**Product**
A standard-size digital servo with metal gears. It turns its shaft to the angle that a pulse asks for.

**Who it is for**
- Builders of hobby robots and radio-controlled cars, who buy from our online shop.
- Most servos come back for stripped gears, motors burnt out while blocked, or torn leads.

**Goals**
- 17 kg·cm (1.67 N·m) at 7.4 V: holds 1.7 kg at 100 mm for at least 2 s, and protects itself if it stays blocked.
- Carries 1.7 kg on a 25 mm horn without a time limit.
- 270° of travel, at 300°/s or more unloaded at 7.4 V.
- At most 1° of play at the shaft.
- At most 70 g with its lead.
- The owner can change stripped gears with one screwdriver.
- Survives a 1 m drop in its padded bag; the lead holds a 20 N pull.
- Used dry, indoors and on dry ground.

**Must fit**
- Horns with the 25-tooth, 5.9 mm servo spline, held by an M3 screw.
- Four M4 screws on 49 × 10 mm.
- Body within 41 × 21 mm between the ears. The lead's exit may stand up to 7 mm beyond one end.
- At most 60 mm over the ears, 30 mm below the mounting face and 20 mm above it to the shaft's tip.
- Host supply of 6 to 7.4 V, 3 A at most. Pulses of 500 to 2,500 µs at 50 Hz.
- A 300 mm lead with the three-way servo plug, 2.54 mm pitch.

**Volume and making**
- 50,000 a year.
- The maker is a small-drives firm. It has die casting, stamping, sintering, moulding, heat treatment, machining, gear cutting and electronics assembly, and suppliers of motors, cable, rubber, magnets, bearings and fasteners.

**Design reasoning**

**What 17 kg·cm means inside a 20 mm case**

The stall load is 1.7 kg × 9.81 × 0.1 m = 1.67 N·m. The lasting load is the same mass on a 25 mm horn, 0.42 N·m. I size the teeth, pins and bearings for stall as a load of seconds, and the motor's heat for the lasting load.

The case is 40 × 20 mm. With 1.5 mm walls the middle of it is 37 × 17 mm inside. That room decides most of the layout.

**Motor and ratio**

A brushed motor 16 mm across and 20 mm long fits the width. Its axis lies 9.45 mm from that of the gear it drives, 10.55 mm from the middle of the case. A 17 mm can there, with 0.2 mm of room, would leave less than 0.8 mm of end wall.

The motor runs at 17,200 rpm on 7.4 V and gives 8.8 mN·m behind its driver. I count on 69% efficiency with worn grease, an estimate. The torque then asks for 1.67 / (0.0088 × 0.69) = 275:1. The speed target, 50 rpm, allows up to 17,200 / 50 = 344:1. I take 275:1, which gives 375°/s and leaves the torque no margin once the grease is worn.

**Four meshes on two pins**

Three meshes would need about 6.5:1 each. Even with a 10-tooth pinion of module 0.3, that is a wheel of 19.5 mm, too wide for the case. Four meshes do it: 12:51, 10:50, 12:48 and 13:42.

With every gear on its own axis in a row, the output and motor would stand 11.1 + 9 + 9 + 9.45 = 38.55 mm apart, more than the whole inside length. So the train folds back. Gears 1 and 3 turn independently on a middle pin, and gear 2 turns on a far pin.

The fold puts the far pin 0.45 mm from the motor's axis, right over its pinion. The motor cannot move aside, because its can takes 16 of the 17 mm. A hood on the deck therefore bridges the motor pinion and carries the far pin. Gear 2 is a cup, 7.6 mm wide inside, that turns over the hood. A window in the hood lets gear 1 reach the motor pinion.

**Teeth that see 200 N**

The last mesh carries 1.67 N·m / 8.4 mm = 199 N. It gets module 0.4 and a 3.6 mm wide wheel; the others are module 0.3. The three pinions that turn on the pins are case-hardened 16MnCr5; the motor's, lightly loaded, is brass. The output gear and wheels 2 and 3 are brass, which turns and hobs quickly and runs well against hardened steel. Gear 1's wheel carries little and is a 1 mm steel disc.

I estimate 80 MPa in the loaded brass roots at the lasting torque and 245 MPa at stall, where fillets and flanks yield locally. Steel wheels would stand more; whether brass ones that the owner can change last long enough is open.

A pinion cut in one piece with its wheel would need run-out for the hob beside the wheel, and there is no height for that. Each steel pinion is hobbed right through instead, and its end is turned down to a spigot. The wheel is pressed on, and the tooth stubs bite into its bore.

**Holding the pins in plastic**

At stall the middle pin takes 199 N from the output mesh and 0.55 N·m / 7.2 mm = 76 N from gear 3's wheel, on the same side: 275 N. Of this about 167 N goes to its upper end and 108 N to its lower. The lower end bends the pin with 108 N × 4.1 mm; over a section modulus of 0.33 mm³ that is about 1,340 MPa where the pin enters gear 3, so it is hardened bearing steel, which yields above 1,700 MPa.

A bare 1.5 mm pin, 1.7 mm deep, would press on the nylon with 167 / (1.5 × 1.7) = 65 MPa. Each end slides into a brass bush, 4 mm across and 2 mm long, pressed into the deck and the top cover. The bush faces also serve as thrust washers.

The output gear runs on two 6 × 10 × 3 mm ball bearings. The upper one carries its journal. The lower one sits in a recess under the wheel and slides onto a hollow boss on the deck. That saves height and leaves the middle free for the sensor's post.

**Knowing the angle**

A potentiometer with a 320° track covers the 270°. It hangs under the deck, and its split post passes up through the boss into a 1.72 mm slot in the output gear. The slot squeezes the 1.8 mm post, so the sensor has no lash of its own. It has no end stops, so the unpowered shaft turns right round by hand. The controller alone limits the travel.

**Surviving a blocked horn**

The driver limits the current to 2.9 A, inside the host's 3 A. After 3 s of overload the controller cuts it to 0.85 A, about a third of stall, which leaves about 0.55 N·m. The motor's resistance is 7.4 / 2.7 = 2.7 Ω, so it then turns 0.85² × 2.7 = 2 W into heat.

**Three mouldings and four long screws**

At 50,000 a year the case is moulded, in 30% glass-filled nylon. It splits at the deck and just below the board, so all three parts pull straight, with 0.5° of draft. A mould cannot hold gear centres to a few hundredths. The boss and pin seats are therefore milled in one set-up, the motor's pilot is reamed, and the top cover's pin seats are milled from its bearing seat.

Four 1.7 × 30 mm screws from below clamp all three parts and reach 4.9 mm into the top cover's columns, points included. The mounting ears, 2.5 mm thick with a gusset over each, belong to the top cover.

**Lead and board**

The board, 20.4 × 16.6 mm, lies beside the motor and under the potentiometer, held between ledges and ribs with 0.2 mm of play. The motor's wires are 35 mm long and the sensor's 40 mm, so everything is soldered on the bench.

The lead leaves through a rubber grommet. Its passage is 0.3 mm smaller than the lead, the middle case presses it shut by 0.5 mm, and the lead is bonded in it.

**Assembly and gear changes**

1. Press the wheels onto their pinions, the motor pinion onto its shaft, a bush into the deck and the far pin into the hood.
2. Slide gear 1 in flat through a gap in the back lip, and drop the middle pin through it.
3. Fit the wired motor, potentiometer and board from below, then the bottom cover with its grommet.
4. Centre the sensor's post, then add the output gear with its bearing, gear 2 and gear 3.
5. Grease the train, press the upper bearing and the second bush into the top cover, fit it and drive the four screws.

The owner reaches the gears by the same four screws. The assembly is laid out with the cover off, so that the train can be seen.

**Check against the brief**

- 1.67 N·m at 7.4 V: to be tested. The motor gives it, with no margin on worn grease and less when warm, so the ratio or the motor must grow first. The controller allows 3 s against 2 s, but the brass teeth yield locally.
- Protection when blocked: the current is cut after 3 s; the motor's temperature is to be tested.
- 1.7 kg on a 25 mm horn: 0.55 N·m available against 0.42; the motor's temperature is to be tested.
- Speed: met, 375°/s against 300, so drag may take a fifth of the motor's torque. Travel: met, 270° on a 320° track.
- Play: doubtful, to be tested. Tooth thinning gives 0.42° and the fits on the middle pin 0.37°; the other fits add about 0.15°, which leaves tolerances almost nothing under 1°. Gear 3's bore must fit closer.
- Mass: met, about 60 g against 70.
- Gear change: met for gears 1 to 3 and the output gear, if the spares come ready pressed: wheels on their pinions, and the lower bearing in the output gear. Missed for the motor pinion, pressed on its shaft: the buyer has to be asked whether a new motor, soldered in, will do.
- 1 m drop and 20 N on the lead: to be tested.
- Size: met. Body 40 × 20 mm (41 × 21 allowed), 54 mm over the ears (60), 26.4 mm below the mounting face (30) and 17.8 mm above it (20); the lead's exit stands 5.1 mm out (7).
- Spline (25 teeth, 5.9 mm), M3 thread, mounting holes (4.3 mm on 49 × 10), lead (300 mm) and plug (2.54 mm): met.
- Supply: met at stall, 2.5 A against 3. On reversal only the driver's 2.9 A limit counts, and its tolerance has to be worked out. Pulses: read by the controller; their range is to be tested with its firmware.
- Dry use: met; with no water to keep out, it needs no seals.

These weak spots stay open too. Repeated stalls and knocks wear the brass teeth; if tests strip them, these wheels must be steel. No stop pin backs up the controller, so its firmware must handle the 40° gap in the sensor's track. With the cover off, only their weight keeps gears 2 and 3 on their pins, and the bottom cover is loose too.

design.py (build123d, millimetres) builds the pieces and their assembly, and ends with product, the parts list, where each made piece names the folder of its shop programs. Its other words: bodies: what moves as one, the first standing still; joins: how the copies of a body hold; joints: a tree, each at 0 in the pose drawn; lifts_off: kept on by its weight, or free to be pulled out; couples: gears, screws, belts and cables; cables: drawn only; order: each copy with the way it comes from, and how far; show: about six seconds of the product at work; beside: lies by the product; yearly: how many are made in a year; spec: the ratings, loads, sizes and flows of such a product; drives: what moves each axis; tools: tool points with their payload; tolerances: datums, sizes and fits that matter, by piece. Part 1 of 2:

FILE: design.py
"""Digital servo: 17 kg cm, 270 degrees, four metal spur meshes."""

import math

from build123d import *


# Case
LENGTH, WIDTH, HEIGHT, CORNER = 40, 20, 40.5, 1.5
SEAM_Z, DECK_Z = 9.7, 26.4
DRAFT = 0.5
WALL, DECK, COVER_WALL = 1.5, 2.5, 1.2
EDGE = 0.3  # round of the case's shoulder
LEAD_IN = 0.3
LIP_INSET, LIP_WIDTH, LIP_HEIGHT = 0.9, 0.85, 0.9
LIP_PLAY, LIP_END_PLAY = 0.05, 0.15  # a side: the lip holds the top cover across the case, and the shaft and pins set it lengthwise
SCREW_X, SCREW_Y = 17.5, 7.5
CORNERS = [(i * SCREW_X, j * SCREW_Y) for i in (-1, 1) for j in (-1, 1)]
CLEARANCE_D, PAD_D = 1.9, 3.5
COLUMN_D = 4
TAPPING_D, PILOT_D, CASE_SCREW_L, POT_SCREW_L, TIP_ROOM = 1.7, 1.35, 30, 5, 0.8
SCREW_HEAD_D = 3.2
END_PLAY = 0.2  # of all that is shut in between two mouldings
RIB, INSIDE_ROUND, FLOOR_ROUND = 0.9, 0.5, 0.3
BOSS_PLAY, SEAT_PRESS = 0.015, 0.06  # the lower bearing slides onto its boss, the upper one is pressed into the top cover
UNDER_DECK = DECK_Z - DECK

# Bottom cover
SEAM_CHAMFER = 0.2
EASE_LENGTH, EASE_RISE, FOOT_ROUND = 5, 0.7, 0.4  # the underside rises toward both ends
HEAD_SEAT_Z, HEAD_ROOM_D = 2.3, 3.4
BOTTOM_WALL, FLOOR = LIP_INSET + LIP_WIDTH, 2
TONGUE_HEIGHT, SIDE_TONGUE_L, END_TONGUE_L, END_TONGUE_Y = 1.2, 30, 1.8, 4.2

# Gear train: module, teeth, profile shift and thinning for backlash of each pinion and of the wheel that it drives.
# The two loaded brass wheels keep their full teeth. Their roots bear 80 MPa at the lasting torque and 245 MPa at stall, where
# fillets and flanks yield locally: stall is a rating for seconds, and the board limits its current and its time.
PRESSURE_ANGLE = 20
MOTOR_PINION = (0.3, 12, 0.3, 0.02)
WHEEL_1 = (0.3, 51, -0.3, 0.05)
PINION_1, WHEEL_2 = (0.3, 10, 0.35, 0.02), (0.3, 50, -0.35, 0.05)
PINION_2, WHEEL_3 = (0.3, 12, 0.2, 0.04), (0.3, 48, -0.2, 0)
PINION_3, OUTPUT_WHEEL = (0.4, 13, 0.25, 0.04), (0.4, 42, 0, 0)


def centres(pinion, wheel):
    return pinion[0] * ((pinion[1] + wheel[1]) / 2 + pinion[2] + wheel[2])


def tip_r(gear):
    return gear[0] * (gear[1] / 2 + 1 + gear[2])


def root_r(gear):
    return tip_r(gear) - 2.25 * gear[0]


OUTPUT_X = -10
MIDDLE_X = OUTPUT_X + centres(PINION_3, OUTPUT_WHEEL)
FAR_X = MIDDLE_X + centres(PINION_2, WHEEL_3)
MOTOR_X = MIDDLE_X + centres(MOTOR_PINION, WHEEL_1)

# Pins and compound gears; each piece stands on its own z = 0
PIN_D, PIN_TOP, PIN_CHAMFER = 1.5, 38.5, 0.15
MIDDLE_PIN_L, FAR_PIN_L = 13.8, 9.8
PIN_BORE = 1.53
SOCKET_D, COVER_SOCKET_D = 1.485, 1.55  # the far pin's seats: tight in the hood, sliding in the top cover, whose floors shut it in
BUSH_D, BUSH_L, BUSH_BORE, BUSH_PRESS = 4, 2, 1.51, 0.03  # the middle pin slides into a brass bush at each end
PRESS = 0.05  # a pinion's spigot over its wheel's bore
BREAK = 0.1  # edge break on the small gears
WHEEL_1_Z, WHEEL_1_T, WHEEL_1_BORE = 26.7, 1, 2.6
PINION_3_Z = 29.8  # it stands on the pinion of gear 1
WHEEL_2_Z, WHEEL_2_T, WHEEL_2_BORE = 28, 1.1, 3.3
HUB_D, HUB_TOP, HUB_CHAMFER, HUB_BLEND = 9.8, 31.8, 0.3, 2
CUP_D, CUP_ROOF = 7.6, 1.1
PINION_2_Z = HUB_TOP - CUP_ROOF
WHEEL_3_Z, WHEEL_3_T, WHEEL_3_BORE, WHEEL_3_CHAMFER = 34.3, 1.9, 4.7, 0.25
TRAIN_TOP = WHEEL_3_Z + WHEEL_3_T
PINION_3_SUNK, PINION_3_MOUTH = 0.1, 0.2
MOTOR_PINION_Z, MOTOR_PINION_T, MOTOR_PINION_BORE = 26.1, 1.6, 1.48

# Output gear, with the 25-tooth 5.9 mm standard servo spline and its M3 centre thread
OUTPUT_Z, OUTPUT_T, TOOTH_CHAMFER = 30, 3.6, (0.9, 0.3)
SHOULDER_D, SHOULDER_TOP = 7, 36.4
JOURNAL_D, JOURNAL_TOP = 5.99, 40.4
NECK_D, SPLINE_Z, SPLINE_TOP, SPLINE_CHAMFER = 5.2, 41.1, 44.2, 0.4
SPLINE_D, SPLINE_TEETH, SPLINE_DEPTH, SPLINE_LAND = 5.9, 25, 0.3, 0.16
THREAD_D, THREAD_MOUTH = 3, 3.8
THREAD_DEPTH, TAP_DRILL, TAP_DRILL_DEPTH = 5, 2.5, 6.5
OUTPUT_HUB_D, RING_RELIEF_D, RING_RELIEF = 12, 8.8, 0.3
SLOT_L, SLOT_W, SLOT_TOP, SLOT_MOUTH = 4.6, 1.72, 34.4, 3.8  # springs the potentiometer's split post together, so that it has no lash

# MR106 ball bearings, 6 x 10 x 3
BEARING_BORE, BEARING_D, BEARING_W, INNER_RING_D, OUTER_RING_BORE = 6, 10, 3, 7.2, 9
LOWER_BEARING_Z, UPPER_BEARING_Z, BEARING_PRESS = 28.2, SHOULDER_TOP + END_PLAY, 0.01

# Hood over the motor pinion, which carries the far pin
HOOD_D, HOOD_TOP, HOOD_BOSS_D, HOOD_DRAFT = 7.4, 29.4, 4.4, 4
HOOD_ROOM_TOP, WINDOW_SLOPE = 28, 10  # the window's roof rises outward, and leads gear 1 in
GEAR_1_ROOM = tip_r(WHEEL_1) + 0.2  # to each side of its way in, from the back of the case
THRUST_PAD_D, CROSS_RIB_Z = 2.8, 21.2  # the pad bears on the pinion of gear 2 inside its roots, and stays clear of gear 3's teeth

# Motor: brushed, 16 x 20 can
MOTOR_D, MOTOR_L, MOTOR_CAP = 16, 20, 2
MOTOR_BOSS_D, MOTOR_BOSS_H, MOTOR_SHAFT_D = 4.97, 1, 1.5
MOTOR_PILOT_D, MOTOR_PILOT_L, MOTOR_ROOM = 5, MOTOR_BOSS_H + 0.1, 0.2
MOTOR_SCREW_Y, MOTOR_SCREW_D, MOTOR_SCREW_L, MOTOR_SCREW_HOLE = 5.5, 1.6, 3, 1.9
MOTOR_TAG_Y, MOTOR_TAG_H = 5.5, 1.6
MOTOR_SCREW_SUNK = 1.4
ROTOR_D, ROTOR_L, MOTOR_FACE, MOTOR_THREAD = 11.5, 11, 3, 2.6
TAG_W, TAG_T = 1.2, 0.3

# Potentiometer
POT_D, POT_H, POT_Z = 13, 5.3, 18.4
POT_BUSH_D, POT_BUSH_TOP, POT_POST_D, POT_FLATS = 4, 26.5, 3.2, 1.8
POT_SLIT, POT_SLIT_L = 0.6, 5
POT_EAR, POT_EAR_T, POT_BOSS_D = (6.2, 5.6), 0.6, 3.4
POT_TAG_X, POT_TAG_PITCH, POT_TAG_H = -5, 2, 1.5

# Board
SUPPLY_VOLTS, STALL_AMPS = 7.4, 2.5
BOARD_Z, BOARD_T = 11.2, 1.2
BOARD_X0, BOARD_X1, BOARD_W = -18.25, 2.15, 16.6
BOARD_NOTCH = 2.2  # clears the corner columns
LEDGES, LEDGE_PROUD = (-12, MIDDLE_X), 0.9
LEAD_PADS = [(-13.6, y) for y in (2.4, 0, -2.4)]  # ground, supply, signal
MOTOR_PADS = [(0.3, y) for y in (MOTOR_TAG_Y, -MOTOR_TAG_Y)]
POWER_HOLE, SIGNAL_HOLE = 1.0, 0.7
POT_PADS = [(-16.9, y) for y in (-POT_TAG_PITCH, 0, POT_TAG_PITCH)]  # 3.3 V, wiper, ground

# Grommet and lead
LEAD_Z, CORE_D, CORE_PITCH = 6.7, 1.4, 1.42
COLLAR_W, COLLAR_H, COLLAR_T = 5.9, 5.2, 1.4
NOSE_L, NOSE_TIP = 3.7, (5.3, 2.6)
NOTCH_W, NOTCH_Z, NOTCH_DRAFT, FLANGE_W, FLANGE_T = 4.9, 4.9, 3, 8, 0.9
LEAD_GRIP, GROMMET_SQUEEZE = 0.3, 0.5  # the passage is moulded smaller than the lead, and the middle case's rim presses it shut
PLUG_L, PLUG_W, PLUG_T, PLUG_PITCH = 14, 7.9, 2.6, 2.54  # JR servo socket

# Top cover
SHELF_Z, GEAR_ROOM = 35.4, 0.25
ROOF_Z, TOWER_D, SHAFT_HOLE = 37.9, 12.6, 7.6
SOCKET_BOSS_D, BUSH_BOSS_D, SOCKET_BOSS_TOP = 4, 6.4, 40
EAR_SPAN, EAR_W, EAR_T = 54, 18, 2.5
MOUNT_X, MOUNT_Y, MOUNT_D, MOUNT_SLOT = 24.5, 5, 4.3, 2.4  # standard servo pattern, 49 x 10
COVER_BESIDE, SCREWS_BESIDE, SCREWS_APART = (44, -54), (69, -30), 3.6

ON_FLOOR = (Align.CENTER, Align.CENTER, Align.MIN)
HANGING = (Align.CENTER, Align.CENTER, Align.MAX)


def level(z):
    return Plane.XY.offset(z)


def lean(height, angle=DRAFT):
    return height * math.tan(math.radians(angle))


def drafted(sketch, z0, z1, angle=DRAFT):
    """A sketch at level z0, extruded to z1; it shrinks on the way by the draft angle, or grows if that is negative."""
    way = math.copysign(1, z1 - z0)
    with BuildPart() as part:
        extrude(level(z0) * sketch, amount=abs(z1 - z0), dir=(0, 0, way))
    sides = [[f for f in solid.faces() if abs(f.normal_at().Z) < 0.5] for solid in part.solids()]
    return [solid.draft(faces, Plane((0, 0, z0), z_dir=(0, 0, way)), angle) for solid, faces in zip(part.solids(), sides)]


def case_outline(inset):
    with BuildSketch() as outline:
        RectangleRounded(LENGTH - 2 * inset, WIDTH - 2 * inset, max(CORNER - inset, 0.9))
    return outline.sketch


def room_outline(inset, column_d):
    """The case's outline, set in, less the four corner columns."""
    with BuildSketch() as room:
        Rectangle(LENGTH - 2 * inset, WIDTH - 2 * inset)
        for x, y in CORNERS:
            with Locations((x + math.copysign(column_d / 2, x), y + math.copysign(column_d / 2, y))):
                RectangleRounded(2 * column_d, 2 * column_d, column_d / 2, mode=Mode.SUBTRACT)
        fillet([v for axis in (Axis.X, Axis.Y) for end in (0, -1) for v in room.vertices().group_by(axis)[end]], INSIDE_ROUND)
    return room.sketch


def turned(points):
    """A solid of revolution about Z through (radius, z) points."""
    with BuildPart() as part:
        with BuildSketch(Plane.XZ):
            with BuildLine():
                Polyline(*points, close=True)
            make_face()
        revolve(axis=Axis.Z)
    return part.part


def cored(d, z0, z1):
    """A core pin, d across at z0, that tapers toward z1."""
    return turned([(0, z0), (d / 2, z0), (d / 2 - lean(abs(z1 - z0)), z1), (0, z1)])


def polar(r, angle):
    return r * math.cos(angle), r * math.sin(angle)


def tooth_gaps(gear):
    """The face round a set of involute teeth, of which one points along +X."""
    module, teeth, shift, thinning = gear
    alpha, pitch_r, step = math.radians(PRESSURE_ANGLE), module * teeth / 2, 2 * math.pi / teeth
    base_r, root, rim = pitch_r * math.cos(alpha), root_r(gear), tip_r(gear) + 0.01
    at_pitch = (module * (math.pi / 2 + 2 * shift * math.tan(alpha)) - thinning) / (2 * pitch_r)
    foot = root + 0.2 * module
    flank = []
    for r in (foot + (rim - foot) * k / 4 for k in range(5)):
        roll = math.acos(min(base_r / r, 1))
        flank.append((r, at_pitch + math.tan(alpha) - alpha - math.tan(roll) + roll))
    edges = []
    for k in range(teeth):
        rising, falling = ([polar(r, k * step + side * half) for r, half in flank] for side in (-1, 1))
        edges += [Edge.make_spline([Vector(p) for p in rising]), Edge.make_line(rising[-1], falling[-1]), Edge.make_spline([Vector(p) for p in falling[::-1]]),
                  Edge.make_three_point_arc(falling[0], polar(root, (k + 0.5) * step), polar(foot, (k + 1) * step - flank[0][1]))]
    return Face(Wire.make_circle(rim + 1), [Wire(edges)])


def spur_gear(profile, gear, z0, z1):
    """A turned blank with teeth cut from z0 to z1."""
    with BuildPart() as part:
        add(turned(profile))
        extrude(level(z0) * tooth_gaps(gear), amount=z1 - z0, dir=(0, 0, 1), mode=Mode.SUBTRACT)
    return part.part


# ---------------------------------------------------------------- gears


def bore_profile(d, height, top=BREAK, bottom=BREAK):
    """A through bore with chamfered mouths, from its top down."""
    r = d / 2
    return [(r + top, height), (r, height - top), (r, bottom), (r + bottom, 0)]


def wheel_1_profile():
    r, bore, t = tip_r(WHEEL_1), WHEEL_1_BORE / 2, WHEEL_1_T
    return [(r, 0), (r, t), (bore + BREAK, t), (bore, t - BREAK), (bore, 0)]


def wheel_2_outside():
    r, hub, top = tip_r(WHEEL_2), HUB_D / 2, HUB_TOP - WHEEL_2_Z
    return [(r, 0), (r, WHEEL_2_T - BREAK), (r - BREAK, WHEEL_2_T), (hub, WHEEL_2_T), (hub, top - HUB_CHAMFER), (hub - HUB_CHAMFER, top)]


def wheel_2_profile():
    top, bore = HUB_TOP - WHEEL_2_Z, WHEEL_2_BORE / 2
    return [*wheel_2_outside(), (bore + BREAK, top), (bore, top - BREAK), (bore, top - CUP_ROOF), (CUP_D / 2, top - CUP_ROOF), (CUP_D / 2, 0)]


def wheel_3_profile():
    r, t = tip_r(WHEEL_3), WHEEL_3_T
    return [(r, 0), (r, t), *bore_profile(WHEEL_3_BORE, t, top=WHEEL_3_CHAMFER)]


def pinion_profile(gear, wheel_bore, spigot, height):
    """A pinion whose lower end is turned down to a spigot; the stubs of its teeth bite into the wheel."""
    r, s = tip_r(gear), (wheel_bore + PRESS) / 2
    return [(s - BREAK, 0), (s, BREAK), (s, spigot), (r, spigot), (r, height - BREAK), (r - BREAK, height), *bore_profile(PIN_BORE, height)]


def pinion_1_profile():
    return pinion_profile(PINION_1, WHEEL_1_BORE, WHEEL_1_T, PINION_3_Z - WHEEL_1_Z)


def pinion_2_profile():
    return pinion_profile(PINION_2, WHEEL_2_BORE, CUP_ROOF, TRAIN_TOP - PINION_2_Z)


def pinion_3_profile():
    r, s = tip_r(PINION_3), (WHEEL_3_BORE + PRESS) / 2
    shoulder, top = WHEEL_3_Z - PINION_3_Z, TRAIN_TOP - PINION_3_SUNK - PINION_3_Z
    return [(r - BREAK, 0), (r, BREAK), (r, shoulder), (s, shoulder), (s, top - BREAK), (s - BREAK, top), *bore_profile(PIN_BORE, top, top=PINION_3_MOUTH)]


def motor_pinion_profile():
    r, t = tip_r(MOTOR_PINION), MOTOR_PINION_T
    return [(r, 0), (r, t - BREAK), (r - BREAK, t), *bore_profile(MOTOR_PINION_BORE, t)]


def make_gear_1_wheel():
    return spur_gear(wheel_1_profile(), WHEEL_1, 0, WHEEL_1_T)


def make_gear_2_wheel():
    with BuildPart() as wheel:
        add(turned(wheel_2_profile()))
        fillet([e for e in wheel.edges().filter_by(GeomType.CIRCLE) if math.isclose(e.radius, HUB_D / 2) and math.isclose(e.arc_center.Z, WHEEL_2_T)], HUB_BLEND)
        extrude(tooth_gaps(WHEEL_2), amount=WHEEL_2_T, dir=(0, 0, 1), mode=Mode.SUBTRACT)
    return wheel.part


def make_gear_3_wheel():
    return spur_gear(wheel_3_profile(), WHEEL_3, 0, WHEEL_3_T)


def make_gear_1_pinion():
    return spur_gear(pinion_1_profile(), PINION_1, 0, PINION_3_Z - WHEEL_1_Z)


def make_gear_2_pinion():
    return spur_gear(pinion_2_profile(), PINION_2, 0, TRAIN_TOP - PINION_2_Z)


def make_gear_3_pinion():
    return spur_gear(pinion_3_profile(), PINION_3, 0, TRAIN_TOP - PINION_3_Z)


def make_motor_pinion():
    return spur_gear(motor_pinion_profile(), MOTOR_PINION, 0, MOTOR_PINION_T)


def bush_outside():
    r = (BUSH_D + BUSH_PRESS) / 2
    return [(r - 2 * BREAK, 0), (r, 2 * BREAK), (r, BUSH_L - 2 * BREAK), (r - 2 * BREAK, BUSH_L)]


def make_pin_bush():
    """Alike at both ends; its face is the gears' thrust washer too."""
    return turned([*bush_outside(), *bore_profile(BUSH_BORE, BUSH_L, PIN_CHAMFER, PIN_CHAMFER)])


def output_hub():
    """The conical hub round the lower bearing and the wheel's underside."""
    r, hub, (run, rise), wheel = tip_r(OUTPUT_WHEEL), OUTPUT_HUB_D / 2, TOOTH_CHAMFER, OUTPUT_Z - LOWER_BEARING_Z
    return [(hub, 0), (r - run, wheel), (r, wheel + rise)]


def output_shaft():
    """The wheel's top, shoulder, journal, neck and spline, upward."""
    r, (run, rise), top = tip_r(OUTPUT_WHEEL), TOOTH_CHAMFER, OUTPUT_Z + OUTPUT_T
    shoulder, journal, neck, spline = SHOULDER_D / 2, JOURNAL_D / 2, NECK_D / 2, SPLINE_D / 2
    points = [(r, top - rise), (r - run, top), (shoulder, top), (shoulder, SHOULDER_TOP - BREAK), (shoulder - BREAK, SHOULDER_TOP),
              (journal, SHOULDER_TOP), (journal, JOURNAL_TOP - BREAK), (spline, JOURNAL_TOP), (neck, JOURNAL_TOP), (neck, SPLINE_Z),
              (spline, SPLINE_Z), (spline, SPLINE_TOP - SPLINE_CHAMFER), (spline - SPLINE_CHAMFER, SPLINE_TOP)]
    return [(x, z - LOWER_BEARING_Z) for x, z in points]


def output_recess():
    """The lower bearing's seat, with a relief over its inner ring, from the axis outward."""
    seat, relief = (BEARING_D - BEARING_PRESS) / 2, RING_RELIEF_D / 2
    return [(0, BEARING_W + RING_RELIEF), (relief, BEARING_W + RING_RELIEF), (relief, BEARING_W), (seat, BEARING_W), (seat, LEAD_IN), (seat + LEAD_IN, 0)]


def spline_outline():
    tip, root, step = SPLINE_D / 2 + 0.01, SPLINE_D / 2 - SPLINE_DEPTH, 2 * math.pi / SPLINE_TEETH
    land = SPLINE_LAND / SPLINE_D
    tooth = [(root, land - step / 2), (tip, -land), (tip, land), (root, step / 2 - land)]
    return [polar(r, k * step + angle) for k in range(SPLINE_TEETH) for r, angle in tooth]


def make_output_gear():
    top, wheel, spline = (z - LOWER_BEARING_Z for z in (SPLINE_TOP, OUTPUT_Z, SPLINE_Z))
    mouth, thread, drill = THREAD_MOUTH / 2, THREAD_D / 2, TAP_DRILL / 2
    centre_hole = [(mouth, top), (thread, top - mouth + thread), (thread, top - THREAD_DEPTH), (drill, top - THREAD_DEPTH),
                   (drill, top - TAP_DRILL_DEPTH), (0, top - TAP_DRILL_DEPTH - lean(drill, 20))]
    with BuildPart() as gear:
        add(spur_gear(output_hub() + output_shaft() + centre_hole + output_recess(), OUTPUT_WHEEL, wheel, wheel + OUTPUT_T))
        with BuildSketch(level(spline)):
            Circle(SHOULDER_D / 2)
            Polygon(*spline_outline(), align=None, mode=Mode.SUBTRACT)
        extrude(amount=top - spline, mode=Mode.SUBTRACT)
        with BuildSketch():
            SlotOverall(SLOT_L, SLOT_W)
        extrude(amount=SLOT_TOP - LOWER_BEARING_Z, mode=Mode.SUBTRACT)
        with Locations((0, 0, BEARING_W + RING_RELIEF)):
            Cone(SLOT_MOUTH / 2, 0, SLOT_MOUTH / 2, align=ON_FLOOR, mode=Mode.SUBTRACT)
    return gear.part


# ---------------------------------------------------------------- case

POT_SCREWS = [(OUTPUT_X + POT_EAR[0], side * POT_EAR[1]) for side in (-1, 1)]
MOTOR_SCREWS = [(MOTOR_X, side * MOTOR_SCREW_Y) for side in (-1, 1)]
DECK_BUSH_Z, COVER_BUSH_Z = WHEEL_1_Z - BUSH_L, TRAIN_TOP - PINION_3_SUNK + END_PLAY
# Place, diameter, mouth and flat floor of the seats for the middle pin's bushes and for the far pin
DECK_SEATS = [(MIDDLE_X, BUSH_D, DECK_Z, DECK_BUSH_Z), (FAR_X, SOCKET_D, PINION_2_Z, PIN_TOP - FAR_PIN_L)]
COVER_SEATS = [(MIDDLE_X, BUSH_D, UPPER_BEARING_Z, COVER_BUSH_Z + BUSH_L), (FAR_X, COVER_SOCKET_D, TRAIN_TOP + END_PLAY, PIN_TOP + END_PLAY)]
BOSS_D, BOSS_TOP = BEARING_BORE - BOSS_PLAY, LOWER_BEARING_Z + BEARING_W


def hood_blank(z0, z1):
    with BuildPart() as hood:
        with Locations((FAR_X, 0, z0)):
            Cone(HOOD_D / 2 - lean(z0 - DECK_Z, HOOD_DRAFT), HOOD_D / 2 - lean(z1 - DECK_Z, HOOD_DRAFT), z1 - z0, align=ON_FLOOR)
    return hood.part


def motor_relief(z0, z1):
    """Room round the motor's can, widening from z0 toward z1."""
    r = MOTOR_D / 2 + MOTOR_ROOM
    return Pos(MOTOR_X, 0) * turned([(0, z0), (r, z0), (r + lean(abs(z1 - z0)), z1), (0, z1)])


def middle_case_room(stock=0):
    """All that opens to the underside of the middle case."""
    with BuildPart() as room:
        add(drafted(room_outline(WALL, COLUMN_D), SEAM_Z, UNDER_DECK))
        fillet(room.edges().group_by(Axis.Z)[-1], FLOOR_ROUND)
        # Rebate for the bottom cover's tongues; over the grommet the rim keeps its full width
        with BuildSketch(mode=Mode.PRIVATE) as rebate:
            add(room_outline(LIP_INSET - LIP_PLAY, COLUMN_D))
            with Locations((-LENGTH / 2, 0)):
                Rectangle(4 * WALL, COLLAR_W, mode=Mode.SUBTRACT)
        add(drafted(rebate.sketch, SEAM_Z, SEAM_Z + TONGUE_HEIGHT + 0.15))
        # Ledges for the board
        with BuildSketch(mode=Mode.PRIVATE) as ledges:
            with Locations([(x, side * (WIDTH / 2 - WALL)) for x in LEDGES for side in (-1, 1)]):
                Rectangle(RIB, 2 * LEDGE_PROUD)
        add(drafted(ledges.sketch, BOARD_Z + BOARD_T, UNDER_DECK, -DRAFT), mode=Mode.SUBTRACT)
        # Cross rib under the middle pin
        with BuildSketch(mode=Mode.PRIVATE) as rib:
            with Locations((MIDDLE_X, 0)):
                Rectangle(RIB, WIDTH)
        add(drafted(rib.sketch, CROSS_RIB_Z, UNDER_DECK, -DRAFT), mode=Mode.SUBTRACT)
        # Bosses of the potentiometer, each tied to its wall by a rib
        with BuildSketch(mode=Mode.PRIVATE) as bosses:
            with Locations(POT_SCREWS):
                Circle(POT_BOSS_D / 2)
            with Locations([(x, y + math.copysign(POT_BOSS_D / 2, y)) for x, y in POT_SCREWS]):
                Rectangle(RIB, POT_BOSS_D)
        add(drafted(bosses.sketch, POT_Z + POT_EAR_T, UNDER_DECK, -DRAFT), mode=Mode.SUBTRACT)
        with Locations(POT_SCREWS):
            add(cored(PILOT_D, POT_Z + POT_EAR_T, POT_Z + POT_SCREW_L + TIP_ROOM))
        add(motor_relief(UNDER_DECK - FLOOR_ROUND, SEAM_Z))
        # Pilots of the potentiometer and of the motor, and the room of the motor pinion
        bush, post, pilot, mouth = POT_BUSH_D / 2 + LIP_PLAY, POT_POST_D / 2 + 0.25, MOTOR_PILOT_D / 2 - stock, MOTOR_PILOT_D / 2 + LEAD_IN
        with Locations((OUTPUT_X, 0)):
            add(turned([(0, UNDER_DECK), (bush + LEAD_IN, UNDER_DECK), (bush, UNDER_DECK + LEAD_IN), (bush, POT_BUSH_TOP + 0.3),
                        (post + lean(BOSS_TOP - POT_BUSH_TOP, 1), POT_BUSH_TOP + 0.5), (post, BOSS_TOP), (0, BOSS_TOP)]))
        pinion = tip_r(MOTOR_PINION) + 0.17
        with Locations((MOTOR_X, 0)):
            add(turned([(0, UNDER_DECK), (mouth, UNDER_DECK), (pilot, UNDER_DECK + mouth - pilot), (pilot, UNDER_DECK + MOTOR_PILOT_L),
                        (pinion + 0.03, MOTOR_PINION_Z), (pinion, HOOD_ROOM_TOP), (0, HOOD_ROOM_TOP)]))
        # Window for gear 1, drawn down through the deck
        with BuildPart():
            add(hood_blank(UNDER_DECK, HOOD_TOP))
            for normal in ((1, 0, lean(1, 1)), (lean(1, WINDOW_SLOPE), 0, 1)):
                split(bisect_by=Plane((MIDDLE_X + GEAR_1_ROOM, 0, HOOD_ROOM_TOP), z_dir=normal), keep=Keep.BOTTOM)
        with Locations([(x, y, UNDER_DECK) for x, y in MOTOR_SCREWS]):
            Cylinder(MOTOR_SCREW_HOLE / 2, DECK - MOTOR_SCREW_SUNK, align=ON_FLOOR)
        with Locations(CORNERS):
            add(cored(CLEARANCE_D + 2 * lean(UNDER_DECK - SEAM_Z), SEAM_Z, UNDER_DECK))
    return room.part


def pin_seats(seats, stock=0):
    """Flat-floored seats with their lead-in; stock is what the moulding leaves on wall and floor for the cutter."""
    solids = []
    for x, d, mouth, floor in seats:
        r, way = d / 2 - stock, math.copysign(1, floor - mouth)
        lead = 2 * BREAK + stock
        solids.append(Pos(x, 0) * turned([(0, mouth), (r + lead, mouth), (r, mouth + way * lead), (r, floor - way * stock), (0, floor - way * stock)]))
    return solids


def bearing_boss(stock):
    """The lower bearing's boss on a collar that bears its inner ring; a flat on the collar lets gear 1 pass."""
    r, collar = BOSS_D / 2 + stock, INNER_RING_D / 2
    with BuildPart() as boss:
        add(turned([(0, DECK_Z), (collar + lean(LOWER_BEARING_Z - DECK_Z, HOOD_DRAFT), DECK_Z), (collar, LOWER_BEARING_Z), (r, LOWER_BEARING_Z),
                    (r, BOSS_TOP - LEAD_IN - stock), (BOSS_D / 2 - LEAD_IN, BOSS_TOP), (0, BOSS_TOP)]))
        split(bisect_by=Plane((MIDDLE_X - GEAR_1_ROOM - OUTPUT_X, 0, LOWER_BEARING_Z), z_dir=(1, 0, lean(1))), keep=Keep.BOTTOM)
    return boss.part


def make_middle_case(stock=0):
    lip_top = DECK_Z + LIP_HEIGHT
    with BuildPart() as case:
        add(drafted(case_outline(0), SEAM_Z, DECK_Z))
        fillet(case.edges().group_by(Axis.Z)[-1], EDGE)
        # Lip for the top cover, with a round pad at each corner
        with BuildSketch(level(DECK_Z)):
            add(case_outline(LIP_INSET))
            add(case_outline(LIP_INSET + LIP_WIDTH), mode=Mode.SUBTRACT)
            with Locations(CORNERS):
                Circle(PAD_D / 2)
            add(case_outline(LIP_INSET), mode=Mode.INTERSECT)
        extrude(amount=LIP_HEIGHT)
        chamfer(case.faces().sort_by(Axis.Z)[-1].outer_wire().edges(), 2 * BREAK)
        # Gap in the back lip, through which gear 1 slides in and out flat
        with Locations((MIDDLE_X, WIDTH / 2 - LIP_INSET, DECK_Z)):
            Box(2 * (GEAR_1_ROOM + LEAD_IN), 2 * WALL, LIP_HEIGHT, align=ON_FLOOR, mode=Mode.SUBTRACT)
        with Locations((OUTPUT_X, 0)):
            add(bearing_boss(stock))
        # The hood
        add(hood_blank(DECK_Z, HOOD_TOP))
        with Locations((FAR_X, 0, HOOD_TOP)):
            Cone(HOOD_BOSS_D / 2, HOOD_BOSS_D / 2 - lean(PINION_2_Z - HOOD_TOP, HOOD_DRAFT), PINION_2_Z - HOOD_TOP, align=ON_FLOOR)
        add(middle_case_room(stock), mode=Mode.SUBTRACT)
        add(pin_seats(DECK_SEATS, stock), mode=Mode.SUBTRACT)
        with Locations([(x, y, DECK_Z) for x, y in MOTOR_SCREWS]):
            Cylinder(HEAD_ROOM_D / 2, MOTOR_SCREW_SUNK, align=HANGING, mode=Mode.SUBTRACT)
        with Locations(CORNERS):
            add(cored(CLEARANCE_D, lip_top, UNDER_DECK), mode=Mode.SUBTRACT)
    return case.part


def eased_slab():
    """All that lies over the bottom cover's underside."""
    flat, end = LENGTH / 2 - EASE_LENGTH, LENGTH / 2 + EASE_LENGTH
    with BuildPart() as slab:
        with BuildSketch(Plane.XZ):
            Polygon((-end, 2 * EASE_RISE), (-flat, 0), (flat, 0), (end, 2 * EASE_RISE), (end, HEIGHT), (-end, HEIGHT), align=None)
        extrude(amount=WIDTH, both=True)
    return slab.part


def bottom_cover_skin():
    with BuildPart() as skin:
        add(drafted(case_outline(0), SEAM_Z, -1))
        add(eased_slab(), mode=Mode.INTERSECT)
        fillet([e for e in skin.edges() if e.bounding_box().max.Z < 2 * EASE_RISE and e.length < WIDTH - 1 or e.center().Z < 0.01 and e.length > WIDTH], FOOT_ROUND)
        chamfer(skin.edges().group_by(Axis.Z)[-1], SEAM_CHAMFER)
    return skin.part


def grommet_notch():
    """The section of the notch in the bottom cover's end wall, in the YZ plane."""
    low, high = NOTCH_W / 2, NOTCH_W / 2 + lean(SEAM_Z - NOTCH_Z, NOTCH_DRAFT)
    with BuildSketch() as notch:
        Polygon((-low, NOTCH_Z), (low, NOTCH_Z), (high, SEAM_Z), (-high, SEAM_Z), align=None)
    return notch.sketch


def bottom_cover_room():
    """All that opens to the top of the bottom cover."""
    with BuildPart() as room:
        add(drafted(room_outline(BOTTOM_WALL, HEAD_ROOM_D + 2 * LIP_WIDTH), SEAM_Z, FLOOR))
        fillet(room.edges().group_by(Axis.Z)[0], FLOOR_ROUND)
        add(motor_relief(UNDER_DECK - MOTOR_L - 1, SEAM_Z))
        with BuildSketch(Plane.YZ.offset(-LENGTH / 2 - 1)):
            add(grommet_notch())
        extrude(amount=BOTTOM_WALL + 2)
        with Locations(CORNERS):
            add(cored(CLEARANCE_D + 0.15, SEAM_Z, HEAD_SEAT_Z))
    return room.part


def make_bottom_cover():
    inset = LIP_INSET + LIP_WIDTH / 2
    with BuildPart() as cover:
        add(bottom_cover_skin())
        add(bottom_cover_room(), mode=Mode.SUBTRACT)
        # Tongues that centre the cover in the middle case
        with BuildSketch(level(SEAM_Z)):
            with GridLocations(0, WIDTH - 2 * inset, 1, 2):
                Rectangle(SIDE_TONGUE_L, LIP_WIDTH)
            with GridLocations(LENGTH - 2 * inset, 2 * END_TONGUE_Y, 2, 2):
                Rectangle(LIP_WIDTH, END_TONGUE_L)
        extrude(amount=TONGUE_HEIGHT)
        chamfer(cover.edges().group_by(Axis.Z)[-1], 2 * BREAK)
        # Ribs that shut the board in under the ledges
        with BuildSketch(mode=Mode.PRIVATE) as ribs:
            with Locations([(x, side * (WIDTH / 2 - BOTTOM_WALL - 0.2)) for x in LEDGES for side in (-1, 1)]):
                Rectangle(RIB, RIB)
        add(drafted(ribs.sketch, BOARD_Z - END_PLAY, FLOOR, -DRAFT))
        # Wells for the screw heads
        with Locations(CORNERS):
            Cylinder(HEAD_ROOM_D / 2, HEAD_SEAT_Z, align=ON_FLOOR, mode=Mode.SUBTRACT)
    return cover.part


def lead_passage(x0, x1):
    with BuildPart() as passage:
        with BuildSketch(Plane.YZ.offset(x0)):
            with Locations((0, LEAD_Z)):
                SlotCenterToCenter(2 * CORE_PITCH, CORE_D - LEAD_GRIP)
        extrude(amount=x1 - x0)
    return passage.part


def make_grommet():
    """Its origin lies on the case's end face, at floor level."""
    inner = BOTTOM_WALL + lean(SEAM_Z)
    with BuildPart() as grommet:
        for x, size in ((0, (COLLAR_W, COLLAR_H)), (-COLLAR_T, (COLLAR_W, COLLAR_H)), (-COLLAR_T - NOSE_L, NOSE_TIP)):
            with BuildSketch(Plane.YZ.offset(x)):
                with Locations((0, LEAD_Z)):
                    RectangleRounded(*size, 0.5)
        loft(ruled=True)
        with BuildSketch(Plane.YZ.offset(inner)):
            with Locations((0, LEAD_Z)):
                RectangleRounded(FLANGE_W, COLLAR_H, 0.5)
        extrude(amount=FLANGE_T)
        with BuildSketch(Plane.YZ):
            add(grommet_notch())
        extrude(amount=inner)
        # The pad that the middle case's rim presses down, drawn unsqueezed
        with Locations((inner / 2, 0, SEAM_Z)):
            Box(inner - 2 * BREAK, NOTCH_W, GROMMET_SQUEEZE, align=ON_FLOOR)
        add(lead_passage(-COLLAR_T - NOSE_L, inner + FLANGE_T), mode=Mode.SUBTRACT)
    return grommet.part


def top_cover_room(stock=0):
    """All that opens to the underside of the top cover, at its place on the servo."""
    inset, ceiling, foot = LIP_INSET - LIP_PLAY, SHELF_Z - COVER_WALL, DECK_Z + LIP_HEIGHT + 0.1
    seat, seat_top = (BEARING_D - SEAT_PRESS) / 2, UPPER_BEARING_Z + BEARING_W
    with BuildPart() as room:
        add(drafted(case_outline(inset), DECK_Z, ceiling))
        fillet(room.edges().group_by(Axis.Z)[-1], FLOOR_ROUND)
        with BuildSketch(level(DECK_Z)):
            RectangleRounded(LENGTH - 2 * (LIP_INSET - LIP_END_PLAY), WIDTH - 2 * inset, LIP_INSET)
        extrude(amount=foot - DECK_Z)
        # Corner columns take the case screws' threads; they stop just over the lip, so that the rim seats
        with BuildSketch(mode=Mode.PRIVATE) as columns:
            with Locations([(x + math.copysign(PAD_D / 2, x), y + math.copysign(PAD_D / 2, y)) for x, y in CORNERS]):
                RectangleRounded(2 * PAD_D, 2 * PAD_D, PAD_D / 2)
        add(drafted(columns.sketch, foot, ceiling, -DRAFT), mode=Mode.SUBTRACT)
        with Locations(CORNERS):
            add(cored(PILOT_D, foot, HEAD_SEAT_Z + CASE_SCREW_L + TIP_ROOM))
        with Locations((OUTPUT_X, 0)):
            add(cored(2 * (tip_r(OUTPUT_WHEEL) + GEAR_ROOM + lean(OUTPUT_T)), foot, ceiling))
        add(drafted(hump_outline(0), ceiling, UPPER_BEARING_Z))
        fillet(room.edges().group_by(Axis.Z)[-1], FLOOR_ROUND)
        with Locations((OUTPUT_X, 0)):
            add(turned([(0, UPPER_BEARING_Z), (seat + LEAD_IN, UPPER_BEARING_Z), (seat, UPPER_BEARING_Z + LEAD_IN), (seat, seat_top),
                        (SHAFT_HOLE / 2, seat_top), (SHAFT_HOLE / 2, HEIGHT), (0, HEIGHT)]))
        # Thrust pad over gear 2, the pins' seats, and the pocket over the middle pin's end
        with Locations((FAR_X, 0, UPPER_BEARING_Z)):
            Cylinder(THRUST_PAD_D / 2, UPPER_BEARING_Z - TRAIN_TOP - END_PLAY, align=HANGING, mode=Mode.SUBTRACT)
        add(pin_seats(COVER_SEATS, stock))
        with Locations((MIDDLE_X, 0)):
            add(cored(BUSH_D / 2, UPPER_BEARING_Z, PIN_TOP + END_PLAY))
    return room.part


def hump_outline(wall):
    """Round gear 3, the pinion of gear 2 and the upper bearing."""
    circles = [(OUTPUT_X, TOWER_D / 2 - COVER_WALL + 0.5), (MIDDLE_X, tip_r(WHEEL_3) + GEAR_ROOM), (FAR_X, tip_r(PINION_2) + COVER_WALL)]
    slants = [math.acos((r0 - r1) / (x1 - x0)) for (x0, r0), (x1, r1) in zip(circles, circles[1:])]
    with BuildSketch() as hump:
        for x, r in circles:
            with Locations((x, 0)):
                Circle(r + wall)
        for pair, slant in zip(zip(circles, circles[1:]), slants):
            a, b = (Vector(x, 0) + Vector(polar(r + wall, slant)) for x, r in pair)
            Polygon((a.X, -a.Y), (b.X, -b.Y), (b.X, b.Y), (a.X, a.Y), align=None)
    return hump.sketch


def make_top_cover(stock=0):
    """Drawn at its place on the servo."""
    with BuildPart() as cover:
        add(drafted(case_outline(0), DECK_Z, SHELF_Z))
        fillet(cover.edges().group_by(Axis.Z)[-1], EDGE)
        add(drafted(hump_outline(COVER_WALL), SHELF_Z, ROOF_Z))
        fillet(cover.edges().group_by(Axis.Z)[-1], EDGE)
        for x, d, top in ((OUTPUT_X, TOWER_D, HEIGHT), (MIDDLE_X, BUSH_BOSS_D, SOCKET_BOSS_TOP), (FAR_X, SOCKET_BOSS_D, SOCKET_BOSS_TOP)):
            with Locations((x, 0, ROOF_Z)):
                Cone(d / 2, d / 2 - lean(top - ROOF_Z, 2), top - ROOF_Z, align=ON_FLOOR)
        # Mounting ears with open holes, and a gusset over each
        with BuildSketch(level(DECK_Z)):
            RectangleRounded(EAR_SPAN, EAR_W, 1)
            with GridLocations(2 * MOUNT_X, 2 * MOUNT_Y, 2, 2):
                Circle(MOUNT_D / 2, mode=Mode.SUBTRACT)
            with GridLocations(EAR_SPAN, 2 * MOUNT_Y, 2, 2):
                Rectangle(MOUNT_D, MOUNT_SLOT, mode=Mode.SUBTRACT)
        extrude(amount=EAR_T)
        with BuildSketch(Plane.XZ):
            foot, ear = EAR_SPAN / 2 - 1, DECK_Z + EAR_T
            Polygon((-foot, ear), (foot, ear), (LENGTH / 2 - 0.5, ear + EAR_T), (0.5 - LENGTH / 2, ear + EAR_T), align=None)
        extrude(amount=COVER_WALL / 2, both=True)
        add(top_cover_room(stock), mode=Mode.SUBTRACT)
    return cover.part


# ---------------------------------------------------------------- board and bought parts


def board_corners():
    x, y, half = BOARD_NOTCH - SCREW_X, SCREW_Y - BOARD_NOTCH, BOARD_W / 2
    side = [(BOARD_X1, half), (x, half), (x, y + 1), (x - 1, y), (BOARD_X0, y)]
    return side + [(u, -v) for u, v in side[::-1]]


def make_board():
    """The bare control board."""
    with BuildPart() as board:
        with BuildSketch():
            Polygon(*board_corners(), align=None)
            for pads, d in ((LEAD_PADS + MOTOR_PADS, POWER_HOLE), (POT_PADS, SIGNAL_HOLE)):
                with Locations(pads):
                    Circle(d / 2, mode=Mode.SUBTRACT)
        extrude(amount=BOARD_T)
    return board.part


def make_motor_stator():
    """Can, magnets, end cap and tags; the mounting face is z = 0."""
    r, boss, shaft, gap = MOTOR_D / 2, MOTOR_BOSS_D / 2, MOTOR_SHAFT_D / 2 + 0.02, ROTOR_D / 2 + 0.25
    front, back = -MOTOR_FACE, MOTOR_CAP - MOTOR_L
    with BuildPart() as can:
        add(turned([(shaft, MOTOR_BOSS_H), (boss - LEAD_IN, MOTOR_BOSS_H), (boss, MOTOR_BOSS_H - LEAD_IN), (boss, 0), (r - 0.5, 0), (r, -0.5), (r, LEAD_IN - MOTOR_L),
                    (r - LEAD_IN, -MOTOR_L), (boss, -MOTOR_L), (boss - LEAD_IN, -MOTOR_L - MOTOR_BOSS_H), (0, -MOTOR_L - MOTOR_BOSS_H), (0, -MOTOR_L - 0.1),
                    (shaft, -MOTOR_L - 0.1), (shaft, back), (gap, back), (gap, front), (shaft, front)]))
        with Locations([(0, side * MOTOR_SCREW_Y, 0) for side in (-1, 1)]):
            Hole(MOTOR_SCREW_D / 2, MOTOR_THREAD)
        with Locations([(0, side * MOTOR_TAG_Y, -MOTOR_L) for side in (-1, 1)]):
            Box(TAG_T, TAG_W, MOTOR_TAG_H, align=HANGING)
    return can.part


def make_motor_rotor():
    """Shaft, armature and commutator."""
    r, shaft, top, front = ROTOR_D / 2, MOTOR_SHAFT_D / 2, MOTOR_PINION_Z + MOTOR_PINION_T - UNDER_DECK, -MOTOR_FACE - 0.05
    rear, back = front - 0.5 - ROTOR_L, MOTOR_CAP - MOTOR_L + 0.05
    return turned([(0, top), (shaft - BREAK, top), (shaft, top - BREAK), (shaft, front), (2 * shaft, front), (2 * shaft, front - 0.5), (r, front - 0.5), (r, rear),
                   (2 * shaft, rear), (2 * shaft, back), (shaft, back), (shaft, -MOTOR_L), (0, -MOTOR_L)])


def make_potentiometer_body():
    ears = [(POT_EAR[0], side * POT_EAR[1]) for side in (-1, 1)]
    bush, top = POT_BUSH_D / 2, POT_BUSH_TOP - POT_Z
    with BuildPart() as pot:
        add(turned([(0, 0), (POT_D / 2, 0), (POT_D / 2, POT_H), (bush, POT_H), (bush, top - BREAK), (bush - BREAK, top), (0, top)]))
        with BuildSketch():
            for x, y in ears:
                SlotCenterPoint((x / 2, y / 2), (x, y), POT_BOSS_D)
            with Locations(ears):
                Circle(CLEARANCE_D / 2, mode=Mode.SUBTRACT)
        extrude(amount=POT_EAR_T)
        with Locations([(POT_TAG_X, k * POT_TAG_PITCH) for k in (-1, 0, 1)]):
            Box(TAG_T, TAG_W, POT_TAG_H, align=HANGING)
        with Locations((0, 0, 1)):
            add(potentiometer_spindle(0.03), mode=Mode.SUBTRACT)
    return pot.part


def potentiometer_spindle(play):
    r, disc, top = POT_POST_D / 2 + play, POT_D / 2 - 1 + play, SLOT_TOP - 0.3 - POT_Z - 1
    return turned([(0, -play), (disc, -play), (disc, 1.5 + play), (r, 1.5 + play), (r, top - LEAD_IN), (r - LEAD_IN, top), (0, top)])


def make_potentiometer_post():
    """Wiper disc and split, flatted post, drawn unsprung."""
    with BuildPart() as post:
        add(potentiometer_spindle(0))
        with BuildSketch(post.faces().sort_by(Axis.Z)[-1]):
            Circle(POT_POST_D)
            with GridLocations(0, (POT_FLATS + POT_SLIT) / 2, 1, 2):
                Rectangle(POT_POST_D + 1, (POT_FLATS - POT_SLIT) / 2, mode=Mode.SUBTRACT)
        extrude(amount=-POT_SLIT_L, mode=Mode.SUBTRACT)
    return post.part


def make_bearing_inner():
    bore, rim, w = BEARING_BORE / 2, INNER_RING_D / 2, BEARING_W
    return turned([(bore + BREAK, 0), (rim, 0), (rim, w), (bore + BREAK, w), (bore, w - BREAK), (bore, BREAK)])


def make_bearing_outer():
    """The outer ring with the balls' room and both shields."""
    shield, bore, rim, w = INNER_RING_D / 2 + 0.03, OUTER_RING_BORE / 2, BEARING_D / 2, BEARING_W
    return turned([(shield, 0.2), (bore, 0.2), (bore, 0), (rim - BREAK, 0), (rim, BREAK), (rim, w - BREAK), (rim - BREAK, w), (bore, w), (bore, w - 0.2), (shield, w - 0.2)])


def make_pin(length):
    r, c = PIN_D / 2, PIN_CHAMFER
    return turned([(0, 0), (r - c, 0), (r, c), (r, length - c), (r - c, length), (0, length)])


def make_screw(d, length, point, tip_d):
    """A pan head screw with a cross recess."""
    r, head, height = d / 2, SCREW_HEAD_D / 2, 0.82 * d
    with BuildPart() as screw:
        add(turned([(0, -length), (tip_d / 2, -length), (r, point - length), (r, 0), (head, 0), (head, height), (0, height)]))
        fillet(screw.edges().group_by(Axis.Z)[-1].filter_by(GeomType.CIRCLE), 0.6)
        with Locations((0, 0, height)):
            for angle in (0, 90):
                Box(d, 0.45, 0.6 * height, rotation=(0, 0, angle), align=HANGING, mode=Mode.SUBTRACT)
    return screw.part


def make_plug():
    """Three-way JR servo socket, 2.54 mm pitch, keyed by two bevelled edges; the cores enter at x = 0."""
    with BuildPart() as plug:
        Box(PLUG_L, PLUG_W, PLUG_T, align=(Align.MIN, Align.CENTER, Align.MIN))
        chamfer(plug.edges().filter_by(Axis.X).group_by(Axis.Z)[-1], 0.5)
        for x, depth, size in ((0, 3, CORE_D + 0.1), (PLUG_L, -7, 1)):
            with BuildSketch(Plane.YZ.offset(x)):
                with Locations([(k * PLUG_PITCH, PLUG_T / 2) for k in (-1, 0, 1)]):
                    Rectangle(size, size)
            extrude(amount=depth, mode=Mode.SUBTRACT)
        with Locations([(0.6 * PLUG_L, k * PLUG_PITCH, PLUG_T) for k in (-1, 0, 1)]):
            Box(4, 1.4, 0.4, align=HANGING, mode=Mode.SUBTRACT)
    return plug.part


# ---------------------------------------------------------------- places


def meshed(gear, driver, driver_angle, toward):
    """The turn of a gear whose gap takes the driver's tooth; toward: 0 or 180, where the gear lies from the driver."""
    return (toward + 180 + 180 / gear[1] + (toward - driver_angle) * driver[1] / gear[1]) % (360 / gear[1])


OUTPUT_ANGLE = 0
GEAR_3_ANGLE = meshed(PINION_3, OUTPUT_WHEEL, OUTPUT_ANGLE, 0)
GEAR_2_ANGLE = meshed(PINION_2, WHEEL_3, GEAR_3_ANGLE, 0)
GEAR_1_ANGLE = meshed(PINION_1, WHEEL_2, GEAR_2_ANGLE, 180)
MOTOR_ANGLE = meshed(MOTOR_PINION, WHEEL_1, GEAR_1_ANGLE, 0)
RATIOS = [wheel[1] / pinion[1] for pinion, wheel in ((PINION_3, OUTPUT_WHEEL), (PINION_2, WHEEL_3), (PINION_1, WHEEL_2), (MOTOR_PINION, WHEEL_1))]


def on_axis(x, z, angle=0):
    return Location((x, 0, z), (0, 0, angle))


def from_below(x, y, z):
    return Location((x, y, z), (180, 0, 0))


def lying(k):
    """A case screw on the floor, on the rim of its head and the end of its shank."""
    slope = math.atan((SCREW_HEAD_D - TAPPING_D) / 2 / (CASE_SCREW_L - 0.8 * TAPPING_D))
    return Location((SCREWS_BESIDE[0], SCREWS_BESIDE[1] - k * SCREWS_APART, SCREW_HEAD_D / 2 * math.cos(slope)), (0, 90 - math.degrees(slope), 0))


# The 300 mm lead leaves flat and twists onto its edge; it lies in a coil, and its end crosses over to the plug
COIL_X, COIL_Y, COIL_R, COIL_PITCH, COIL_QUARTERS = -70, 16, 16, 2, 9
PLUG_X, PLUG_Y = -68.8, 60


def lead_core(k, pad):
    """The way of a core: k = 1 black, 0 red, -1 white."""

    def ribbon(x, y, z, heading, twist, dip=0, pitch=CORE_PITCH):
        h, (side, down) = math.radians(heading), polar(k * pitch, math.radians(twist))
        return ["case", [x + side * math.sin(h), y - side * math.cos(h), z - down], [math.cos(h), math.sin(h), -dip]]

    on_edge = CORE_PITCH + CORE_D / 2 + 0.05
    way = [["case", [*pad, BOARD_Z], [0, 0, -1]], ribbon(-LENGTH / 2 + BOTTOM_WALL + 0.4, 0, LEAD_Z, 180, 0), ribbon(-LENGTH / 2 - COLLAR_T - NOSE_L, 0, LEAD_Z, 180, 0),
           ribbon(-31, 0, 5.3, 180, 15, 0.15), ribbon(-48, 0, 4.6, 180, 45, 0.1)]
    for quarter in range(COIL_QUARTERS + 1):
        x, y = polar(COIL_R - COIL_PITCH * quarter / 4, -math.pi / 2 * (quarter + 1))
        way.append(ribbon(COIL_X + x, COIL_Y + y, on_edge + 3 * (quarter == COIL_QUARTERS), 180 - 90 * quarter, 90, -0.25 * (quarter == COIL_QUARTERS)))
    return way + [ribbon(COIL_X - 11, COIL_Y + 14, 7.5, 88, 60), ribbon(PLUG_X - 1, PLUG_Y, PLUG_T / 2, 0, 0, 0, PLUG_PITCH), ribbon(PLUG_X + 3, PLUG_Y, PLUG_T / 2, 0, 0, 0, PLUG_PITCH)]


def motor_wire(pad):
    """35 long, so that the board can be wired and lifted outside the case; the two cross in a loop in the bottom cover."""
    (x, y), side, z = pad, math.copysign(1, pad[1]), UNDER_DECK - MOTOR_L - MOTOR_TAG_H + 0.7
    return [["case", [x, y, BOARD_Z], [0, 0, -1]], ["case", [x - 2.5, 0.85 * y, 7.3 + 0.3 * side], [-1, -0.5 * side, -0.6]], ["case", [x - 6.3, 0, 5.2 + 0.7 * side], [0, -side, -0.25]],
            ["case", [x - 1, -y, 3.4], [1, 0, -0.15]], ["case", [MOTOR_X - TAG_T / 2, -y, z], [1, 0, 0]]]


def potentiometer_wire(pad):
    """40 long, folded once between the board and the potentiometer."""
    (x, y), r, turn = pad, 2.2, -1
    low, tag = BOARD_Z + BOARD_T + r, POT_Z - POT_TAG_H / 2
    return [["case", [x, y, low - r], [0, 0, 1]], ["case", [x + r, y, low], [1, 0, 0]], ["case", [turn, y, low - 0.2], [1, 0, 0]], ["case", [turn + r, y, low - 0.2 + r], [0, 0, 1]],
            ["case", [turn, y, low - 0.2 + 2 * r], [-1, 0, 0]], ["case", [turn - 2 * r, y, tag - 0.3], [-1, 0, -0.1]], ["case", [OUTPUT_X + POT_TAG_X + TAG_T / 2, y, tag], [-1, 0, 0]]]

if __name__ == "__main__":
    beside = Location((*COVER_BESIDE, -DECK_Z))
    inner, outer, bush = make_bearing_inner(), make_bearing_outer(), make_pin_bush()
    case_screw = make_screw(TAPPING_D, CASE_SCREW_L, 0.8 * TAPPING_D, 0.3)
    pot_screw = make_screw(TAPPING_D, POT_SCREW_L, 0.8 * TAPPING_D, 0.3)
    motor_screw = make_screw(MOTOR_SCREW_D, MOTOR_SCREW_L, 0.2, 1.2)
    assembly = Compound(children=[
        Location() * make_middle_case(),  # Middle case-1
        Location() * make_bottom_cover(),  # Bottom cover-1
        Location((-LENGTH / 2, 0, 0)) * make_grommet(),  # Grommet-1
        on_axis(OUTPUT_X, LOWER_BEARING_Z, OUTPUT_ANGLE) * make_output_gear(),  # Output gear-1
        on_axis(MIDDLE_X, WHEEL_3_Z, GEAR_3_ANGLE) * make_gear_3_wheel(),  # Gear 3 wheel-1
        on_axis(MIDDLE_X, PINION_3_Z, GEAR_3_ANGLE) * make_gear_3_pinion(),  # Gear 3 pinion-1
        on_axis(FAR_X, WHEEL_2_Z, GEAR_2_ANGLE) * make_gear_2_wheel(),  # Gear 2 wheel-1
        on_axis(FAR_X, PINION_2_Z, GEAR_2_ANGLE) * make_gear_2_pinion(),  # Gear 2 pinion-1
        on_axis(MIDDLE_X, WHEEL_1_Z, GEAR_1_ANGLE) * make_gear_1_wheel(),  # Gear 1 wheel-1
        on_axis(MIDDLE_X, WHEEL_1_Z, GEAR_1_ANGLE) * make_gear_1_pinion(),  # Gear 1 pinion-1
        on_axis(MOTOR_X, MOTOR_PINION_Z, MOTOR_ANGLE) * make_motor_pinion(),  # Motor pinion-1
        on_axis(MIDDLE_X, DECK_BUSH_Z) * bush,  # Pin bush-1
        on_axis(MIDDLE_X, PIN_TOP - MIDDLE_PIN_L) * make_pin(MIDDLE_PIN_L),  # Middle pin-1
        on_axis(FAR_X, PIN_TOP - FAR_PIN_L) * make_pin(FAR_PIN_L),  # Far pin-1
        on_axis(OUTPUT_X, LOWER_BEARING_Z) * inner,  # Bearing inner ring-1
        on_axis(OUTPUT_X, LOWER_BEARING_Z) * outer,  # Bearing outer ring-1
        on_axis(MOTOR_X, UNDER_DECK) * make_motor_stator(),  # Motor stator-1
        on_axis(MOTOR_X, UNDER_DECK) * make_motor_rotor(),  # Motor rotor-1
        on_axis(OUTPUT_X, POT_Z) * make_potentiometer_body(),  # Potentiometer body-1
        on_axis(OUTPUT_X, POT_Z + 1, OUTPUT_ANGLE) * make_potentiometer_post(),  # Potentiometer post-1
        Location((0, 0, BOARD_Z)) * make_board(),  # Control board-1
        Location((PLUG_X, PLUG_Y, 0)) * make_plug(),  # Plug-1
        *[Location((x, y, DECK_Z - MOTOR_SCREW_SUNK)) * motor_screw for x, y in MOTOR_SCREWS],  # Motor screw with thread lock
        *[from_below(x, y, POT_Z) * pot_screw for x, y in POT_SCREWS],  # Potentiometer screw
        beside * make_top_cover(),  # Top cover-1
        beside * on_axis(OUTPUT_X, UPPER_BEARING_Z) * inner,  # Bearing inner ring-2
        beside * on_axis(OUTPUT_X, UPPER_BEARING_Z) * outer,  # Bearing outer ring-2
        beside * on_axis(MIDDLE_X, COVER_BUSH_Z) * bush,  # Pin bush-2
        *[lying(k) * case_screw for k in range(len(CORNERS))],  # Case screw
    ])

UP, DOWN = [0, 0, 1], [0, 0, -1]
CASE_SCREWS = [f"Case screw-{n}" for n in (1, 2, 3, 4)]
NYLON = {"material": "PA6-GF30", "finish": "#1e1f24 plastic"}
BRASS = {"material": "brass C360", "finish": "brass"}
PINION_STEEL = {"material": "case-hardening steel 16MnCr5", "finish": "steel"}
MOTOR = "brushed DC motor 16 x 20, 7.4 V, 17200 rpm, 9.6 mNm and 2.7 A at stall, with suppression varistor"
POTENTIOMETER = "rotary potentiometer 13 mm, 5 kOhm, 320 degree track, no end stops, split flatted shaft"
BEARING = "ball bearing MR106ZZ 6 x 10 x 3"

# Supply: 6 to 7.4 V from the host, 2.5 A at stall, on the red and black cores to J1; the white core brings the pulses to the controller U1.
# Rail 3.3 V, 10 mA, from the regulator U2: controller and potentiometer.
# Motor: bridge driver U3, 4 A peak, which limits the current to 2.9 A, brakes, and shuts down when hot or shorted; two wires from J2.
# U1 reads the motor's current at the shunt R1, and after 3 s of overload cuts it back to the lasting 0.85 A.
# Potentiometer: U1's analogue input, three wires from RV1.
# It has no holding brake, fan, fuse or stop button: the host fuses and cuts the supply. The flat lead is three round cores side by side
cables = [
    *[{"d": CORE_D, "finish": f"{colour} plastic", "through": lead_core(k, pad)} for k, colour, pad in zip((1, 0, -1), ("black", "red", "white"), LEAD_PADS)],
    *[{"d": 1.1, "finish": f"{colour} plastic", "through": motor_wire(pad)} for colour, pad in zip(("red", "black"), MOTOR_PADS)],
    *[{"d": 0.7, "finish": f"{colour} plastic", "through": potentiometer_wire(pad)} for colour, pad in zip(("red", "yellow", "black"), POT_PADS)],
]

product = {
    "name": "Metal gear digital servo",
    "yearly": 50000,
    "pieces": {
        "Middle case": {"folder": "middle_case", **NYLON},
        "Bottom cover": {"folder": "bottom_cover", **NYLON},
        "Top cover": {"folder": "top_cover", **NYLON},
        "Grommet": {"folder": "grommet", "material": "rubber NBR", "finish": "black rubber"},
        "Output gear": {"folder": "output_gear", **BRASS},
        "Gear 3 wheel": {"folder": "gear_3_wheel", **BRASS},
        "Gear 3 pinion": {"folder": "gear_3_pinion", **PINION_STEEL},
        "Gear 2 wheel": {"folder": "gear_2_wheel", **BRASS},
        "Gear 2 pinion": {"folder": "gear_2_pinion", **PINION_STEEL},
        "Gear 1 wheel": {"folder": "gear_1_wheel", "material": "steel DC01", "finish": "steel"},
        "Gear 1 pinion": {"folder": "gear_1_pinion", **PINION_STEEL},
        "Motor pinion": {"folder": "motor_pinion", **BRASS},
        "Pin bush": {"folder": "pin_bush", **BRASS},
        "Control board": {"folder": "control_board", "material": "FR4"},
        "Middle pin": {"bought": f"hardened ground pin DIN 5402-3 {PIN_D} x {MIDDLE_PIN_L}, flat ends", "material": "bearing steel 100Cr6", "finish": "steel"},
        "Far pin": {"bought": f"hardened ground pin DIN 5402-3 {PIN_D} x {FAR_PIN_L}, flat ends", "material": "bearing steel 100Cr6", "finish": "steel"},
        "Bearing inner ring": {"bought": BEARING, "material": "bearing steel 100Cr6", "finish": "steel", "grams": 0.3},
        "Bearing outer ring": {"bought": BEARING, "material": "bearing steel 100Cr6", "finish": "steel", "grams": 0.5},
        "Motor stator": {"bought": MOTOR, "finish": "zinc steel", "grams": 13,
                         "threads": [{"male": False, "d": MOTOR_SCREW_D, "pitch": 0.35, "from": [0, side * MOTOR_SCREW_Y, 0], "to": [0, side * MOTOR_SCREW_Y, -MOTOR_THREAD]} for side in (-1, 1)]},
        "Motor rotor": {"bought": MOTOR, "finish": "copper", "grams": 5},
        "Potentiometer body": {"bought": POTENTIOMETER, "finish": "green plastic", "grams": 1.3},
        "Potentiometer post": {"bought": POTENTIOMETER, "finish": "brass", "grams": 1},
        "Plug": {"bought": "3-pin JR plug, 2.54 mm, 7.4 V 3 A, on a 300 mm supply lead", "finish": "black plastic", "grams": 0.6},
        "Motor screw with thread lock": {"bought": f"ISO7045 M{MOTOR_SCREW_D}x{MOTOR_SCREW_L}", "finish": "blackened steel"},
        "Potentiometer screw": {"bought": f"TAPPING {TAPPING_D}x{POT_SCREW_L}"},
        "Case screw": {"bought": f"TAPPING {TAPPING_D}x{CASE_SCREW_L}", "finish": "blackened steel"},
    },
